**Hand-over after the visit: gripper for a machine-tending cell**

The customer loads steel blanks into milling fixtures with a robot arm. Finger grippers don't fit between the fixture posts. They want a rectangular electromagnetic gripper that picks each blank by its top face. We would sell it as a catalogue item, about 3,000 a year. It is a middle-priced product, so cost matters but does not rule.

**Work**
- Blanks of clean, flat low-carbon steel, at least 10 mm thick, with a free face of at least 90 x 30 mm. Their surface leaves a gap of up to 0.05 mm.
- Rated holding force 150 N. Payload 5 kg, carried face down at up to 2 m/s² sideways, picked over its centre of mass, which lies up to 40 mm below the face.
- Blanks from 0.5 kg up must drop by themselves within 0.5 s of the release command.
- It may hold for hours, in a hall of up to 40 °C.

**Room and mass**
- 85 x 28 x 18 mm between the posts, including the cable exit. The cable may run on past one end.
- At most 200 g.

**What it fits**
- An aluminium tool plate on its back, with two M5 screws 30 mm apart that stand out 5 to 8 mm.
- The robot's tool socket, 180 mm away along the cable route: female M8, three poles, to IEC 61076-2-104. Poles 3 and 4 are 24 V DC outputs, fused at 0.5 A. Either can be switched high or low, and both can be pulsed. They stay on in a protective stop.

**Environment**
- Coolant splash: IP65 with the cable connected.

**Who makes it**
An electrical engineering firm with turning, milling, grinding, presswork, winding and assembly. It buys in castings, forgings, sintered parts, mouldings, heat treatment, plating, and cable and connector goods from the usual suppliers.

---

## What 5 kg asks of the magnet

The blank weighs 49 N, so the rated 150 N holds it three times over. Two other cases need checking:

- **Sliding:** 2 m/s² on 5 kg is 10 N. Friction gives 0.15 x (150 − 49) = 15 N.
- **Tipping about a long edge:** 10 N x 40 mm plus 49 N x 12.2 mm is 1.0 N m. The pull resists with 150 N x 12.2 mm = 1.8 N m.

The blank's 0.05 mm gap, 0.02 mm for flatness of my face and a few microns of plating add up to under 0.08 mm. I design for 0.1 mm.

## A long pole inside a rim

| Choice | Alternative | Why it loses |
|---|---|---|
| One long pole ringed by a rim | One round magnet, 28 mm across | At equal flux density, pull follows footprint: 150 x 616/1750 = 53 N |
| | Three round magnets in a row | About 158 N, but three bodies and coils, and three faces to keep level |
| Closed pocket | Channels open at both ends | Loses the end walls, 108 of 388 mm² of rim, and leaves the coil ends exposed to knocks and coolant |
| Pole and shell in one piece | Pole screwed in | A 0.05 mm joint costs about 25 ampere-turns |
| Reverse pulse for release | Non-magnetic shim on the face | A 0.1 mm shim doubles the design gap |

Filling the whole 85 x 28 x 18 mm would bring the mass to about 250 g. I choose a body of 70 x 25 x 16 mm, whose face fits on the smallest blank's 90 x 30 mm; 25 mm is a stock width of bright flat bar.

## Steel sections for 0.24 mWb

The pole is 49 x 8 mm and the rim has 2 mm sides and 2.25 mm ends. That gives 389 and 388 mm². After the 0.3 mm edge breaks, 356 and 281 mm² touch the work.

For 150 N, the flux is √(2μ₀F / (1/356 + 1/281 per mm²)) = 0.24 mWb. That means 0.68 T at the pole face and 0.87 T at the rim. The 3 mm floor passes it round the pole's foot: 111 mm x 3 mm = 332 mm², 0.73 T. Beside the two mounting threads the pole keeps 349 mm², 0.70 T. The thinnest blank offers 111 mm x 10 mm, 0.22 T. Mild steel carries all of this well below saturation.

Two gaps of 0.1 mm need (0.68 + 0.87)/μ₀ x 0.1 mm = 123 ampere-turns. Iron and leakage come on top. With both counted, I estimate 190 N at 163 ampere-turns, so 190 x (156/163)² = 174 N from the 156 that a hot coil keeps.

## Wire size sets the pull, turns set the heat

At a fixed voltage and temperature, ampere-turns depend only on wire section and mean turn: 24 x 0.0201 / (0.0172 x 0.131) = 214 cold, with 0.16 mm wire. The number of turns only sets the power. 1,000 turns make 131 m, 112 ohm, 0.21 A and 5.1 W.

At 115 °C the coil takes 3.7 W. The body's 6,540 mm² sheds that at about 10 W/m²K with a 57 K rise. I estimate 75 K in the winding in still air, so 115 °C in a 40 °C hall, under the 130 °C of class B. 156 ampere-turns remain. Bolted to the tool plate it runs cooler.

Wire of 0.18 mm would pull harder, but only about 800 turns fit. They draw 8 W, and the winding would pass 130 °C.

The turns fill 70% of a room about 8.9 mm high and 4.2 mm deep. Bowed out by a tenth on the long sides and taped, the coil stands 5.97 mm off the pole. The former's flanges reach 6 mm and the wall is at 6.5 mm, so resin can run down.

## Letting go of a 0.5 kg blank

Merely switched off, the steel keeps about 15 ampere-turns. On a ground face that could hold 28 N (estimate), and the blank weighs 5 N. The tool outputs can swap polarity, so release is a reversed pulse of 0.2 s at a mean of 2 V, then off. That gives 18 ampere-turns cold and 13 hot. About 1 N should remain. The pulse is to be trimmed on real blanks.

## Getting two leads out without loading fine wire

The leads leave through a 5 mm hole in one end wall, centred 5.6 mm above the back. This keeps the seal clear of the work and leaves height for the leads to turn up, at a 4.8 mm radius, from the hole into the gap between coil and wall.

Each lead is hooked over a 0.64 mm square pin in an ear on the former and soldered beside the hitched end of the winding. A 10 N tug acts 1.5 mm from the ear: 15 N mm / 0.0437 mm³ = 340 MPa, which hard-drawn bronze bears. The fine wire sees none of it.

A soft silicone cone seals the hole and eases the bend outside. The leads are 200 mm long outside the body. A shrunk sleeve makes the pair one round 4.6 mm cable for the plug's gland, which takes 3.5 to 5 mm. Poles 4 and 3 are used; pole 1 stays free.

## Pieces and how they are made

| Piece | Material | Process |
|---|---|---|
| Body | Mild steel S235, nickel plated | Milled from bright bar, pole face ground |
| Coil former | PBT-GF30 | Injection moulded, two slides |
| Terminal pins (2) | Phosphor bronze, tinned | Bought, pressed in |
| Winding | Enamelled copper | Wound on the former |
| Coil wrap | Polyester tape | Two laps |
| Splices (2) | Tin solder | Soldered by hand |
| Exit seal | RTV silicone | Dispensed in place |
| Potting | Alumina-filled epoxy | Poured and cured |
| Warning signs (2) | Laminated polyester, self-adhesive | Bought, stuck on |
| Leads (2) | Stranded copper, 22 AWG, 125 °C insulation | Cut and stripped |
| Plug sleeve | Adhesive-lined heat-shrink | Cut and shrunk |
| M8 plug | PA6 housing, brass ring and three contacts | Bought |

At 3,000 a year, milling the body needs no mould or die. A casting or sintered part would still need its face ground and its holes drilled. Milling asks for a channel that a 6 mm cutter can enter: it is 6.5 mm wide at the sides and 13 mm deep, with R4 pocket corners. Grooves 0.8 mm wide and 0.3 mm deep in wall and pole key the resin.

The M5 threads run up into the pole, because the 3 mm floor alone is too thin for them. They are 10 mm deep, so an 8 mm screw does not bottom.

## Assembly and service

1. Press the pins into the former, then wind, hitch and tape the coil.
2. Push the leads in through the end wall and draw them up out of the empty pocket.
3. Hold the coil above the body and solder the leads to the pins.
4. Lower the coil while drawing out the slack. Check continuity and insulation while it can still come out.
5. Seal the lead hole and let it cure, then pour the epoxy. It settles 1 mm below the face in mid-channel.
6. Clean the steel faces, stick a warning sign on each long side, then fit the sleeve and plug.
7. Measure insulation, current and pull-off force.

A potted coil can't be repaired. Service means two screws, one plug and a new gripper.

## Check against the brief

| Target | Verdict |
|---|---|
| 150 N | Met by calculation: the gaps need 123 of 156 ampere-turns with the coil at 115 °C, and about 174 N is left after iron and leakage (estimate); pull-off test to confirm |
| 5 kg, 2 m/s², 40 mm | Met by calculation on dry blanks: factor 3 on lift, 1.5 on sliding, 1.8 on tipping; sliding with a film of coolant to be tested |
| 0.5 kg drops within 0.5 s | To be tested; 0.2 s pulse, about 1 N left |
| Hours on at 40 °C | To be tested; estimate 115 °C in still air |
| 85 x 28 x 18 mm | Met: 75 x 25.3 x 16 mm with the seal and the warning signs |
| 200 g | Met by estimate: 170 g, of which steel 116 g and copper 24 g |
| M5 screws, 30 mm apart | Met: threads 30 mm apart and 10 mm deep, for screws that stand out 5 to 8 mm |
| M8 socket, 0.5 A | Met: 0.21 A |
| 180 mm cable route | Met: 200 mm of lead from the body to the plug's contacts |
| IP65 | To be tested, with the plug screwed home |
| Middle price | Not costed; parts and labour at 3,000 a year to be worked out before release |

Weak spots, with the measures they need; the fence stays open until the customer answers:

- Loss of power drops the load. As a condition of sale, stated in the catalogue and the instructions, the cell must have a fence whose gate stays locked until the blank has been set down, so that no one is near a blank that falls, whatever the cause. That costs the customer a guard and some waiting.
- Left on in still air, the body gets too hot to touch: 40 + 57 = 97 °C. Each long side carries a hot-surface warning sign, a 12.5 mm triangle that stands upright when the face looks down. The instructions say to let the gripper cool or wear gloves before handling it.
- Across a 0.15 mm gap the pull falls to about 90 N (estimate), so a dirty or painted 5 kg blank can slide: 0.15 x (90 − 49) = 6 N of friction against 10 N. The condition of sale therefore covers the fence panels too: they must be strong enough to stop such a blank at the robot's full speed.
- With the face upright only friction holds, which is good for about 1 kg.
- A plain on-off output suits only rough or heavy work.

## Open points

The model that follows shows the gripper alone, without the fence, which is the customer's. Delivery waits for the tests and the costing listed above, and for one answer:

- the customer's word that the cell has such a fence, with its locked gate and panels of that strength; the brief names none

design.py (build123d, millimetres) builds the pieces and their assembly, and ends with product, the parts list, where each made piece names the folder of its shop programs. Its other words: bodies: what moves as one, the first standing still; joins: how the copies of a body hold; joints: a tree, each at 0 in the pose drawn; cables: drawn only; order: each copy with the way it comes from, and how far; show: about six seconds of the product at work; stands: false if it is held, hung or bolted down; mounted: what a wall, door or bench holds; hosted: borne by the machine named in part_of; part_of: the larger machine; in_place: wound, tied or threaded where it sits; carries: the load of its use; yearly: how many are made in a year; spec: the ratings, loads, sizes and flows of such a product; tools: tool points with their payload.

FILE: design.py
"""Rectangular electromagnetic gripper, 70 x 25 x 16, 24 V DC, 150 N.

It lies on its back: the origin is the middle of the back face, the pole face looks up, the leads leave toward +x.
"""

import functools
import math

from build123d import *


# Body: shell, floor and pole in one piece
LENGTH, WIDTH, HEIGHT = 70, 25, 16
CORNER_R = 0.5
EDGE = 0.3  # edge break, and the coil's lead-in on pocket and pole
POCKET_L, POCKET_W, POCKET_R = 65.5, 21, 4
POLE_L, POLE_W, POLE_R = 49, 8, 2
FLOOR = 3
KEY_Z, KEY_W, KEY_DEPTH = 14.2, 0.8, 0.3  # grooves in wall and pole that key the resin
MOUNT_SPACING = 30  # two ISO 261 M5 threads for the robot's tool plate, whose screws go 5 to 8 in
MOUNT_D, MOUNT_PITCH, MOUNT_DEPTH, MOUNT_SINK = 5, 0.8, 10, 5.6
TAP_DRILL, TAP_DRILL_DEPTH, DRILL_POINT = 4.2, 12.5, 140
EXIT_D, EXIT_Z = 5, 5.6  # lead hole under the seal, deburred at the outer end

# Coil: the offsets are measured outward from the pole's side
FORMER_H, FLANGE_T = 10.8, 0.9
BORE_OFF = 0.25  # play on the pole at the narrow end of the bore
BARREL_OFF = 1.2
FLANGE_OFF = 6  # leaves 0.5 to the wall for the resin to run down
DRAFT, ROOT_R = 0.5, 0.3
BORE_LEAD_IN = 0.4
SLOT_W, FINISH_SLOT_L = 1, 1.4  # ways for the winding's ends in the upper flange
WIRE_D, ENAMEL_D, TURNS = 0.16, 0.182, 1000  # bare, and the most over the enamel in IEC 60317 grade 1
BUILD = 4.2  # the enamelled wire fills 70% of it; bowed out by a tenth on the long sides and taped, it stays inside the flanges
TAIL_R = 0.5  # bends in the winding's ends
WRAP_W, WRAP_T = 8, 0.15  # two laps of tape; the resin soaks in past its edges
WINDING_OFF = BARREL_OFF + BUILD
WRAP_OFF = WINDING_OFF + WRAP_T

# Terminals: two pins in an ear of the upper flange, clear of the winder's way. Each takes one end of the wire and one lead,
# so a pull on a lead goes into the former and never into the fine wire
EAR_L, EAR_W, EAR_T = 2.4, 5, 1.6  # it keeps the solder 0.5 or more off the wall
PIN_OFF, PIN, PIN_L, PIN_SEAT = 6.8, 0.64, 5, 2  # square pins
PIN_PRESS, PIN_POINT = 0.04, 0.15
HITCH_D, HITCH_L = 1.2, 0.6  # three turns of the wire round the pin
SOLDER_D, SOLDER_L = 1.5, 1.4
STRANDS_D, STRIP_L = 1, 1.4  # the lead's tinned end, from the pin to the insulation

# Resin
RESIN_DIP = 1  # below the pole face, in the middle of the channel
MENISCUS_R = 3.5  # it climbs the steel to the foot of the edge break

# Seal: sections as (distance from the wall, width, height, z of the middle)
SEAL = [(0, 10, 10, EXIT_Z), (0.5, 8.2, 7.8, 5.3), (1.3, 5.8, 5, 4.6), (2.5, 4, 2.8, 3.7)]
SKIN_L, SKIN_T = 2.5, 0.15  # past the neck it runs on along the leads as a soft skin, which eases their bend
NECK_X, NECK_Z = LENGTH / 2 + SEAL[-1][0], SEAL[-1][3]

# Warning signs for the hot body: a triangle on each long side, upright when the pole face looks down
SIGN_L, SIGN_T, SIGN_R = 12.5, 0.15, 1

# Leads: 22 AWG, cross-linked insulation for 125 C
LEAD_D, LEAD_PITCH, LEAD_DROOP = 1.6, 1.7, 15
LEAD_OUT = Vector(1, -0.2, -0.1).normalized()  # the way they leave the neck
LEAD_L = 200  # outside the body
LEAD_BEND_R = 3 * LEAD_D  # they turn up and part toward the pins
LEAD_RUN = [(44.5, -1.2, 3.5, 12), (49.5, -1.7, 4.2, 30), (55.5, -2.2, 5.2, 58), (61, -2.4, 6, 100), (66, -2.2, 6.2, 135)]  # x, y, z, twist
LEAD_FALL, FLOOR_X = (78, -1.4, 4.6, 175), 100
BOW_R = 18

# Plug: M8 x 1, three poles, to IEC 61076-2-104, for the robot's tool socket. Its ring screws home and its gland grips the sleeve.
# Shell, gland and contact carrier are drawn as one
PLUG_D, SHELL_L, SHELL_BORE = 12, 22, 7
GLAND_AF, GLAND_L = 10, 8
CARRIER_D, RING_PLAY = 7, 0.1
RING_L, RING_FLUTES, FLUTE_D = 8, 24, 0.7
RING_THREAD, RING_PITCH, RING_THREAD_L, RING_BORE = 8, 1, 7, 5.4
CONTACT_D, CONTACT_OUT, CONTACT_CIRCLE = 1, 6, 3.4
CONTACT_ANGLES = (135, 45, 225)  # poles 4, 3 and 1: clockwise on the mating face they run 1, 4, 3; the empty fourth place keys the plug
CUP_D, CUP_L = 1.6, 3  # solder cups
SLEEVE_D, SLEEVE_L, SLEEVE_OUT = 4.6, 20, 10  # its melted lining makes the two leads one round, tight cable for the gland

# Places that follow from the sizes
PIN_X, PIN_Z = POLE_L / 2 + PIN_OFF, FORMER_H - FLANGE_T + EAR_T / 2  # on the former
SLOT_Y = (EAR_W + SLOT_W) / 2
SPLICE_Y = SLOT_Y + (HITCH_L + SOLDER_L) / 2
KNEE_Z = NECK_Z + (NECK_X - PIN_X) * math.tan(math.radians(LEAD_DROOP))
LEAD_SPLAY = math.degrees(math.atan2(SPLICE_Y - LEAD_PITCH / 2, FLOOR + PIN_Z - KNEE_Z))
CARRIER_X = GLAND_L + SHELL_L  # on the plug
BOW_X = LENGTH / 2 + LEAD_L - math.pi * BOW_R - SLEEVE_OUT - CARRIER_X + CUP_L
PLUG_AT = Location((BOW_X - SLEEVE_OUT, 2 * BOW_R, PLUG_D / 2), (0, 0, 180))
COIL_AT = Location((0, 0, FLOOR))
SIDES = (1, -1)

# Ratings. Cold: 112 ohm, 0.21 A, 5.1 W, 214 ampere-turns. Left on in still air at 25 C, the winding reaches about 100 C
# and the body is too hot to touch; bolted to a metal tool plate, about 60 C. At 100 C, 163 ampere-turns still pull thick
# steel with 190 N across a gap of 0.1 (0.8 T at the pole's face, 1 at the rim's), 500 N across 0.05 and 90 N across 0.15.
# The payload is a third of the rated force, for clean, flat, thick steel carried face down, at up to 2 m/s2 sideways.
# With the face upright only friction holds the work (0.15 x 150 N), which is good for 1 kg.
VOLTS, HOLD_N, PAYLOAD_KG = 24, 150, 5
WIRE_M = TURNS * (2 * (POLE_L + POLE_W - 4 * POLE_R) + 2 * math.pi * (POLE_R + BARREL_OFF + BUILD / 2)) / 1000
WIRE_MM2 = math.pi * WIRE_D**2 / 4
OHMS = 0.0172 * WIRE_M / WIRE_MM2
WATTS = VOLTS**2 / OHMS

ON_BASE = (Align.CENTER, Align.CENTER, Align.MIN)


def track(off, z=0):
    """The pole's outline, grown by off."""
    with BuildSketch(Plane.XY.offset(z)) as outline:
        RectangleRounded(POLE_L + 2 * off, POLE_W + 2 * off, POLE_R + off)
    return outline.sketch


def band(inner, outer, z):
    """A ring round the pole between two offsets."""
    with BuildSketch(Plane.XY.offset(z)) as ring:
        add(track(outer))
        add(track(inner), mode=Mode.SUBTRACT)
    return ring.sketch


def channel(z, wider=0):
    """The room between pole and wall, wider by so much on each side."""
    with BuildSketch(Plane.XY.offset(z)) as ring:
        RectangleRounded(POCKET_L + 2 * wider, POCKET_W + 2 * wider, POCKET_R + wider)
        add(track(-wider), mode=Mode.SUBTRACT)
    return ring.sketch


def window(reach):
    """The room between the former's flanges, seen along x, to reach on each side; it opens by the slides' draft."""
    slope = math.tan(math.radians(DRAFT))
    middle = FLANGE_T + (POLE_W / 2 + FLANGE_OFF) * slope
    low = [(-reach, middle - reach * slope), (0, middle), (reach, middle - reach * slope)]
    with BuildSketch(Plane.YZ) as section:
        Polygon(*low, *[(y, FORMER_H - z) for y, z in reversed(low)], align=None)
    return section.sketch


def across(side, y):
    """A plane on the former, square to a pin and y from the middle; it looks toward the pin's tip."""
    return Plane((PIN_X, side * y, PIN_Z), x_dir=(1, 0, 0), z_dir=(0, side, 0))


def pin_place(side):
    return COIL_AT * across(side, EAR_W / 2 - PIN_SEAT).location


def splice_place(side):
    """Where a lead meets its pin; the second splice is the first one turned half round."""
    return COIL_AT * Location((PIN_X, side * SPLICE_Y, PIN_Z), (0, 0, 90 - 90 * side))


def buried_lead(side, past=0):
    """A lead's way from the end of the seal, or from so far past it, to the end of its insulation under the pin."""
    neck = Vector(NECK_X, side * LEAD_PITCH / 2, NECK_Z)
    stripped = (splice_place(side) * Rot(X=-LEAD_SPLAY) * Pos(Z=-STRIP_L)).position
    with BuildLine() as way:
        FilletPolyline(neck + LEAD_OUT * (SKIN_L + past), neck, (PIN_X, neck.Y, KNEE_Z), stripped, radius=LEAD_BEND_R)
    return way.wire()


@functools.cache
def lead_way(side):
    """The room that a lead takes in resin and seal, which set tight round it."""
    way = buried_lead(side, past=1)
    with BuildPart() as room:
        with BuildSketch(Plane(way @ 0, z_dir=way % 0)):
            Circle(LEAD_D / 2)
        sweep(path=way)
    return room.part


@functools.cache
def make_body():
    with BuildPart() as body:
        with BuildSketch():
            RectangleRounded(LENGTH, WIDTH, CORNER_R)
        extrude(amount=HEIGHT)
        extrude(channel(FLOOR), amount=HEIGHT, mode=Mode.SUBTRACT)
        levels = body.edges().group_by(Axis.Z)
        chamfer(levels[0] + levels[-1], EDGE)
        extrude(channel(KEY_Z, KEY_DEPTH), amount=KEY_W, mode=Mode.SUBTRACT)
        # Mounting threads, up into the pole
        point = TAP_DRILL / 2 / math.tan(math.radians(DRILL_POINT / 2))
        with Locations(Plane.XY.reverse()):
            with GridLocations(MOUNT_SPACING, 0, 2, 1):
                CounterSinkHole(MOUNT_D / 2, MOUNT_SINK / 2, MOUNT_DEPTH, 90)
                Hole(TAP_DRILL / 2, TAP_DRILL_DEPTH)
        with Locations((0, 0, TAP_DRILL_DEPTH)):
            with GridLocations(MOUNT_SPACING, 0, 2, 1):
                Cone(TAP_DRILL / 2, 0, point, align=ON_BASE, mode=Mode.SUBTRACT)
        # Lead hole
        with Locations(Plane((LENGTH / 2, 0, EXIT_Z), z_dir=(1, 0, 0))):
            CounterSinkHole(EXIT_D / 2, EXIT_D / 2 + EDGE, (LENGTH - POCKET_L) / 2 + 1, 90)
    return body.part


@functools.cache
def former_bore():
    """The bore of the former: widest at its foot, which goes over the pole first."""
    foot = BORE_OFF + FORMER_H * math.tan(math.radians(DRAFT))
    with BuildPart() as bore:
        loft([track(foot + BORE_LEAD_IN), track(foot, BORE_LEAD_IN), track(BORE_OFF, FORMER_H)], ruled=True)
    return bore.part


@functools.cache
def make_former():
    with BuildPart() as former:
        extrude(track(FLANGE_OFF), amount=FORMER_H)
        # The ear for the pins; the window trims its underside
        with Locations((PIN_X, 0, PIN_Z + EAR_T / 2)):
            Box(EAR_L, EAR_W, 2 * EAR_T, align=(Align.CENTER, Align.CENTER, Align.MAX))
        extrude(window(WIDTH), amount=LENGTH, both=True, mode=Mode.SUBTRACT)
        extrude(track(BARREL_OFF), amount=FORMER_H)
        barrel = former.faces().filter_by(lambda face: abs(face.center().Z - FORMER_H / 2) < FLANGE_T)
        fillet([edge for edge in barrel.edges() if abs(edge.center().Z - FORMER_H / 2) > FLANGE_T], ROOT_R)
        add(former_bore(), mode=Mode.SUBTRACT)
        # The start of the wire leaves by the long slot, clear of the later layers; the finish by the short one
        with BuildSketch(Plane.XY.offset(FORMER_H)):
            for side, off in zip(SIDES, (BARREL_OFF + ROOT_R, FLANGE_OFF - FINISH_SLOT_L)):
                with Locations((POLE_L / 2 + off, side * SLOT_Y)):
                    Rectangle(FLANGE_OFF, SLOT_W, align=(Align.MIN, Align.CENTER))
        extrude(amount=-2 * FLANGE_T, mode=Mode.SUBTRACT)
        # Seats of the pins
        with BuildSketch(*[across(side, EAR_W / 2) for side in SIDES]):
            Rectangle(PIN - PIN_PRESS, PIN - PIN_PRESS)
        extrude(amount=-PIN_SEAT, mode=Mode.SUBTRACT)
    return former.part


@functools.cache
def make_winding():
    """The turns as one ring, with the wire's two ends."""
    with BuildPart() as winding:
        extrude(band(BARREL_OFF, WINDING_OFF, 0), amount=FORMER_H)
        extrude(window(WIDTH), amount=LENGTH, both=True, mode=Mode.INTERSECT)
        add(make_former(), mode=Mode.SUBTRACT)
        # Start and finish run along their slots and are hitched round the pins
        for side, off in zip(SIDES, (BARREL_OFF + ROOT_R + WIRE_D, WINDING_OFF - 2 * WIRE_D)):
            rise = Vector(POLE_L / 2 + off, side * SLOT_Y, PIN_Z - EAR_T)
            with BuildLine() as tail:
                FilletPolyline(rise, (rise.X, rise.Y, PIN_Z), (PIN_X - (PIN + HITCH_D) / 4, rise.Y, PIN_Z), radius=TAIL_R)
            with BuildSketch(Plane(rise)):
                Circle(WIRE_D / 2)
            sweep(path=tail.wire())
            with BuildSketch(across(side, SLOT_Y)):
                Circle(HITCH_D / 2)
                Rectangle(PIN, PIN, mode=Mode.SUBTRACT)
            extrude(amount=HITCH_L / 2, both=True)
    return winding.part


@functools.cache
def make_wrap():
    with BuildPart() as wrap:
        extrude(band(WINDING_OFF, WRAP_OFF, (FORMER_H - WRAP_W) / 2), amount=WRAP_W)
    return wrap.part


@functools.cache
def make_pin():
    with BuildPart() as pin:
        Box(PIN, PIN, PIN_L, align=ON_BASE)
        ends = pin.edges().group_by(Axis.Z)
        chamfer(ends[0] + ends[-1], PIN_POINT)
    return pin.part


@functools.cache
def make_splice():
    """Solder round the lead's strands, which are hooked over the pin next to the wire's hitch; the pin runs along y."""
    with BuildPart() as splice:
        Cylinder(SOLDER_D / 2, SOLDER_L, rotation=(90, 0, 0))
        with BuildSketch(Plane.XY.rotated((-LEAD_SPLAY, 0, 0))):
            Circle(STRANDS_D / 2)
        extrude(amount=-STRIP_L)
        Box(PIN, PIN_L, PIN, mode=Mode.SUBTRACT)
    return splice.part


@functools.cache
def make_seal():
    """A cone of soft adhesive, drawn out along the leads."""
    with BuildPart() as seal:
        for out, width, height, z in SEAL:
            with BuildSketch(Plane.YZ.offset(LENGTH / 2 + out)):
                with Locations((0, z)):
                    Ellipse(width / 2, height / 2)
        loft()
        with BuildSketch(Plane.YZ.offset(NECK_X)):
            with Locations((0, NECK_Z)):
                SlotCenterToCenter(LEAD_PITCH, LEAD_D + 2 * SKIN_T)
        extrude(amount=SKIN_L, dir=LEAD_OUT)
        # It fills the hole in the wall
        with BuildSketch(Plane.YZ.offset(LENGTH / 2)):
            with Locations((0, EXIT_Z)):
                Circle(EXIT_D / 2 + EDGE)
        extrude(amount=(POCKET_L - LENGTH) / 2)
        add([make_body(), *map(lead_way, SIDES)], mode=Mode.SUBTRACT)
    return seal.part


@functools.cache
def resin_dish():
    """The air over the resin: a flat trough with a meniscus against wall and pole."""
    climb = RESIN_DIP - EDGE
    spread = math.sqrt(MENISCUS_R**2 - (MENISCUS_R - climb) ** 2)
    with BuildPart() as dish:
        extrude(channel(HEIGHT - RESIN_DIP, MENISCUS_R - spread), amount=2 * MENISCUS_R)
        fillet(dish.edges().group_by(Axis.Z)[0], MENISCUS_R)
    return dish.part


@functools.cache
def make_potting():
    """The resin fills all that the coil leaves of the channel."""
    with BuildPart() as potting:
        extrude(channel(FLOOR), amount=HEIGHT - FLOOR)
        add(resin_dish(), mode=Mode.SUBTRACT)
        extrude(channel(KEY_Z, KEY_DEPTH), amount=KEY_W)
        for buried in (make_former(), make_winding(), make_wrap()):
            add(COIL_AT * buried, mode=Mode.SUBTRACT)
        for side in SIDES:
            for buried in (pin_place(side) * make_pin(), splice_place(side) * make_splice(), lead_way(side)):
                add(buried, mode=Mode.SUBTRACT)
        # None gets into the pins' seats
        with Locations((PIN_X, 0, FLOOR + PIN_Z)):
            Box(PIN, EAR_W, PIN, mode=Mode.SUBTRACT)
    return potting.part


def sign_place(side):
    return Plane((0, side * WIDTH / 2, HEIGHT / 2), x_dir=(side, 0, 0), z_dir=(0, side, 0)).location


@functools.cache
def make_sign():
    rise = SIGN_L * math.sqrt(3) / 4
    with BuildPart() as sign:
        with BuildSketch() as triangle:
            Polygon((-SIGN_L / 2, -rise), (SIGN_L / 2, -rise), (0, rise), align=None)
            fillet(triangle.vertices(), SIGN_R)
        extrude(amount=SIGN_T)
    return sign.part


def contact_spot(angle):
    """A contact's place on the plug, at the back of the carrier."""
    return Pos(CARRIER_X, CONTACT_CIRCLE / 2 * math.cos(math.radians(angle)), CONTACT_CIRCLE / 2 * math.sin(math.radians(angle)))


@functools.cache
def make_plug_housing():
    """The leads enter the gland at x = 0; the carrier at the far end holds the contacts and bears the ring."""
    with BuildPart() as housing:
        with BuildSketch(Plane.YZ):
            RegularPolygon(GLAND_AF / 2, 6, major_radius=False)
        extrude(amount=GLAND_L)
        with BuildSketch(Plane.YZ.offset(GLAND_L)):
            Circle(PLUG_D / 2)
        extrude(amount=SHELL_L)
        with BuildSketch(Plane.YZ.offset(CARRIER_X)):
            Circle(CARRIER_D / 2)
        extrude(amount=RING_L)
        chamfer(housing.faces().sort_by(Axis.X)[0].edges(), EDGE)
        with BuildSketch(Plane.YZ):
            Circle(SLEEVE_D / 2)
        extrude(amount=GLAND_L, mode=Mode.SUBTRACT)
        with BuildSketch(Plane.YZ.offset(GLAND_L)):
            Circle(SHELL_BORE / 2)
        extrude(amount=SHELL_L - CUP_L / 2, mode=Mode.SUBTRACT)
        for d, depth in ((CONTACT_D, RING_L), (CUP_D, -CUP_L)):
            with BuildSketch(*[Plane(contact_spot(angle).position, z_dir=(1, 0, 0)) for angle in CONTACT_ANGLES]):
                Circle(d / 2)
            extrude(amount=depth, mode=Mode.SUBTRACT)
    return housing.part


@functools.cache
def make_plug_ring():
    """The knurled ring with the locking thread, which also shrouds the contacts."""
    with BuildPart() as ring:
        with BuildSketch(Plane.YZ):
            Circle(PLUG_D / 2)
            with PolarLocations(PLUG_D / 2, RING_FLUTES):
                Circle(FLUTE_D / 2, mode=Mode.SUBTRACT)
            Circle((CARRIER_D + RING_PLAY) / 2, mode=Mode.SUBTRACT)
        extrude(amount=RING_L)
        with BuildSketch(Plane.YZ.offset(RING_L)):
            Circle(RING_THREAD / 2)
            Circle(RING_BORE / 2, mode=Mode.SUBTRACT)
        extrude(amount=RING_THREAD_L)
        chamfer(ring.faces().sort_by(Axis.X)[-1].edges(), EDGE)
    return ring.part


@functools.cache
def make_plug_contact():
    with BuildPart() as contact:
        with BuildSketch(Plane.YZ):
            Circle(CONTACT_D / 2)
        extrude(amount=RING_L + CONTACT_OUT)
        chamfer(contact.faces().sort_by(Axis.X)[-1].edges(), EDGE)
        with BuildSketch(Plane.YZ):
            Circle(CUP_D / 2)
        extrude(amount=-CUP_L)
        with BuildSketch(Plane.YZ.offset(-CUP_L)):
            Circle(STRANDS_D / 2)
        extrude(amount=CUP_L - STRANDS_D, mode=Mode.SUBTRACT)
    return contact.part


@functools.cache
def make_plug_sleeve():
    with BuildPart() as sleeve:
        with BuildSketch(Plane.YZ):
            Circle(SLEEVE_D / 2)
        extrude(amount=SLEEVE_L)
        chamfer(sleeve.edges().filter_by(GeomType.CIRCLE), EDGE)
        with BuildSketch(Plane.YZ):
            with GridLocations(LEAD_PITCH, 0, 2, 1):
                Circle(LEAD_D / 2)
        extrude(amount=SLEEVE_L, mode=Mode.SUBTRACT)
    return sleeve.part


def lead_points(side, angle):
    """A lead from its splice to the plug's contact at that angle, as [body, point, direction]; the two cross once."""
    half, on_floor = side * LEAD_PITCH / 2, LEAD_D / 2
    buried = buried_lead(side)
    twisted = [(x, y + half * math.cos(math.radians(twist)), z - half * math.sin(math.radians(twist))) for x, y, z, twist in (*LEAD_RUN, LEAD_FALL)]
    mouth, throat = [(PLUG_AT * Pos(x, -half)).position for x in (-SLEEVE_OUT, SLEEVE_L - SLEEVE_OUT)]
    cup = (PLUG_AT * contact_spot(angle) * Pos(X=-CUP_L)).position
    out, back = Vector(1, 0, 0), Vector(-1, 0, 0)
    run = Spline(buried @ 0, *twisted, (FLOOR_X, -half, on_floor), tangents=(LEAD_OUT, out), tangent_scalars=(1, 1))
    straight = Line(run @ 1, (BOW_X, -half, on_floor))
    bow = JernArc(straight @ 1, out, BOW_R + half, 180)
    points = [(edge @ t, -(edge % t)) for edge in reversed(buried.order_edges()) for t in (1, 0.5)]
    for stretch, count in ((run, 16), (straight, 1)):
        points += [(stretch @ (k / count), stretch % (k / count)) for k in range(count)]
    climb = Vector(0, 0, mouth.Z - on_floor) / 2
    for turn in range(0, 180, 20):
        height, slope = 1 - math.cos(math.radians(turn)), math.sin(math.radians(turn)) / bow.radius
        points.append((bow @ (turn / 180) + climb * height, (bow % (turn / 180) + climb * slope).normalized()))
    points += [(at, back) for at in (mouth, throat, cup)]
    return [["magnet", [round(v, 3) for v in at], [round(v, 3) for v in way]] for at, way in points]


if __name__ == "__main__":
    assembly = Compound(children=[
        Location() * make_body(),  # Body-1
        COIL_AT * make_former(),  # Coil former-1
        *[pin_place(side) * make_pin() for side in SIDES],  # Terminal pin
        COIL_AT * make_winding(),  # Winding-1
        COIL_AT * make_wrap(),  # Coil wrap-1
        *[splice_place(side) * make_splice() for side in SIDES],  # Splice
        Location() * make_seal(),  # Exit seal-1
        Location() * make_potting(),  # Potting-1
        *[sign_place(side) * make_sign() for side in SIDES],  # Warning sign
        PLUG_AT * Pos(X=-SLEEVE_OUT) * make_plug_sleeve(),  # Plug sleeve-1
        PLUG_AT * make_plug_housing(),  # Plug housing-1
        PLUG_AT * Pos(X=CARRIER_X) * make_plug_ring(),  # Plug ring-1
        *[PLUG_AT * contact_spot(angle) * make_plug_contact() for angle in CONTACT_ANGLES],  # Plug contact
    ])

PLUG = "M8 plug, 3 poles, male, IEC 61076-2-104, screw lock, solder cups, sealed cable clamp for 3.5 to 5 mm, IP67, 60 V 4 A"

product = {
    "name": "Rectangular electromagnetic gripper 70 x 25 x 16",
    "yearly": 3000,
    "pieces": {
        "Body": {"folder": "body", "material": "mild steel S235", "finish": "satin nickel",
                 "threads": [{"male": False, "d": MOUNT_D, "pitch": MOUNT_PITCH, "from": [side * MOUNT_SPACING / 2, 0, 0], "to": [side * MOUNT_SPACING / 2, 0, MOUNT_DEPTH]} for side in SIDES]},
        "Coil former": {"folder": "coil_former", "material": "PBT-GF30", "finish": "white plastic"},
        "Terminal pin": {"bought": f"square terminal pin {PIN} x {PIN_L}, hard drawn, tinned", "material": "phosphor bronze", "finish": "tin"},
        # Only the wire is bought: the maker winds it on the former. Its turns are drawn as one ring
        "Winding": {"bought": f"enamelled copper wire {WIRE_D} mm, IEC 60317-20 grade 1, class F, {ENAMEL_D} overall, {WIRE_M:.0f} m, wound to a coil of {TURNS} turns, {VOLTS} V {WATTS:.1f} W",
                    "material": "copper", "finish": "copper", "grams": round(8.96 * WIRE_M * WIRE_MM2, 1)},
        "Coil wrap": {"bought": f"polyester insulating tape {WRAP_W} mm, class B", "material": "PET", "finish": "yellow plastic"},
        "Splice": {"bought": "solder Sn99.3Cu0.7", "material": "tin", "finish": "tin", "grams": 0.02},  # the lead's strands lie inside it
        "Exit seal": {"bought": "black neutral-cure RTV silicone adhesive, non-slumping, 35 Shore A", "material": "silicone", "finish": "gloss black plastic"},
        "Potting": {"bought": "black alumina-filled epoxy potting resin, class B", "material": "resin", "finish": "gloss black plastic", "grams": 6},
        "Warning sign": {"bought": f"hot-surface warning sign ISO 7010 W017, triangle {SIGN_L} mm, laminated polyester, self-adhesive, coolant-proof, 125 C", "material": "PET", "finish": "yellow plastic"},
        "Plug sleeve": {"bought": "adhesive-lined heat-shrink tube 6 mm 3:1, 125 C", "material": "HDPE", "finish": "black plastic"},
        "Plug housing": {"bought": PLUG, "material": "PA6", "finish": "black plastic"},
        "Plug ring": {"bought": PLUG, "material": "brass C360", "finish": "nickel", "hosted": True,  # it screws into the robot's socket
                      "threads": [{"male": True, "d": RING_THREAD, "pitch": RING_PITCH, "from": [RING_L + RING_THREAD_L, 0, 0], "to": [RING_L, 0, 0]}]},
        "Plug contact": {"bought": PLUG, "material": "brass C360", "finish": "gold"},
    },
    "bodies": {"magnet": ["Body-1"]},
    "joins": [
        *[[f"Terminal pin-{n}", "Coil former-1", "press"] for n in (1, 2)],
        ["Winding-1", "Coil former-1", "linked"],
        ["Coil wrap-1", "Winding-1", "glue"],
        *[[f"Splice-{n}", other, "solder"] for n in (1, 2) for other in (f"Terminal pin-{n}", "Winding-1")],
        ["Exit seal-1", "Body-1", "glue"],
        # The resin is cast in the body; it bonds to all that it wets and keys into the grooves
        ["Potting-1", "Body-1", "glue"],
        ["Potting-1", "Coil former-1", "glue"],
        *[[f"Warning sign-{n}", "Body-1", "glue"] for n in (1, 2)],
        ["Plug housing-1", "Plug sleeve-1", "clamp"],
    ],
    "joints": [],
    "tools": [{"on": "Body-1", "at": [0, 0, HEIGHT], "payload_kg": PAYLOAD_KG}],
    # One rail: 24 V DC, 0.21 A, from a reversing tool output of the robot (two push-pull outputs, 0.5 A fuse; not part of the product).
    # That output stays on in a protective stop, since the load drops without current.
    # One load, the winding: pole 4 - lead 1 - pin 1 - start ... finish - pin 2 - lead 2 - pole 3. Either polarity; pole 1 is free.
    # Grip: 24 V. Release: reversed for 0.2 s at a mean of 2 V, then off. That cancels the 15 ampere-turns that the steel keeps,
    # and about 1 N is left. Merely switched off, it keeps up to 4% of its pull (28 N of 740 on a ground face, 2 N across 0.1),
    # so a plain on-off output will do only for rough or heavy work. There is no motor, brake, encoder, sensor or board.
    "cables": [{"d": LEAD_D, "finish": "black plastic", "through": lead_points(side, angle)} for side, angle in zip(SIDES, CONTACT_ANGLES)],
    "order": [
        {"put": ["Body-1"]},
        {"group": "coil", "steps": [
            {"put": ["Coil former-1"]},
            *[{"put": [f"Terminal pin-{n}"], "from": [0, side, 0], "travel": PIN_L} for n, side in enumerate(SIDES, 1)],
            {"put": ["Winding-1"], "in_place": "wound"},
            {"put": ["Coil wrap-1"], "in_place": "wound"},
            # The leads' stripped ends are pushed in from outside, through the countersunk hole, and drawn up out of the empty channel.
            *[{"put": [f"Splice-{n}"], "from": [0, side, 0], "travel": PIN_L} for n, side in enumerate(SIDES, 1)],
        ]},
        # The slack is drawn back as the coil sinks, and the pins take that pull
        {"put": ["@coil"], "from": [0, 0, 1], "travel": HEIGHT},
        {"put": ["Exit seal-1"], "in_place": "poured"},  # dispensed as a paste while a comb holds the leads, and cured before the pour
        {"put": ["Potting-1"], "in_place": "poured"},
        *[{"put": [f"Warning sign-{n}"], "from": [0, side, 0], "travel": SIGN_L} for n, side in enumerate(SIDES, 1)],
        # The sleeve is shrunk onto the leads, they are soldered into the cups, and shell and gland are screwed shut over them
        {"put": ["Plug sleeve-1"], "from": [-1, 0, 0], "travel": SLEEVE_L},
        {"put": ["Plug housing-1", "Plug ring-1", "Plug contact-1", "Plug contact-2", "Plug contact-3"], "from": [-1, 0, 0], "travel": SLEEVE_L},
    ],
    "show": [{"light": True, "seconds": 4}, {"light": False, "seconds": 2}],
    # The work pulls on pole and rim, and the two M5 threads pass that to the robot
    "carries": [{"on": ["Body-1"], "newtons": HOLD_N, "way": [0, 0, 1]}],
    "part_of": "robot arm",
    "stands": False,
    "mounted": ["Body-1"],
    # IP65 holds for the potted body, its lead exit and the plug when it is screwed home.
    "spec": {"size": [None, None, HEIGHT], "grams": 170, "volts": VOLTS, "watts": round(WATTS, 1), "ip": 65,
             "mates": [["Body-1", "M5"], ["Plug ring-1", "M8x1"]]},
}
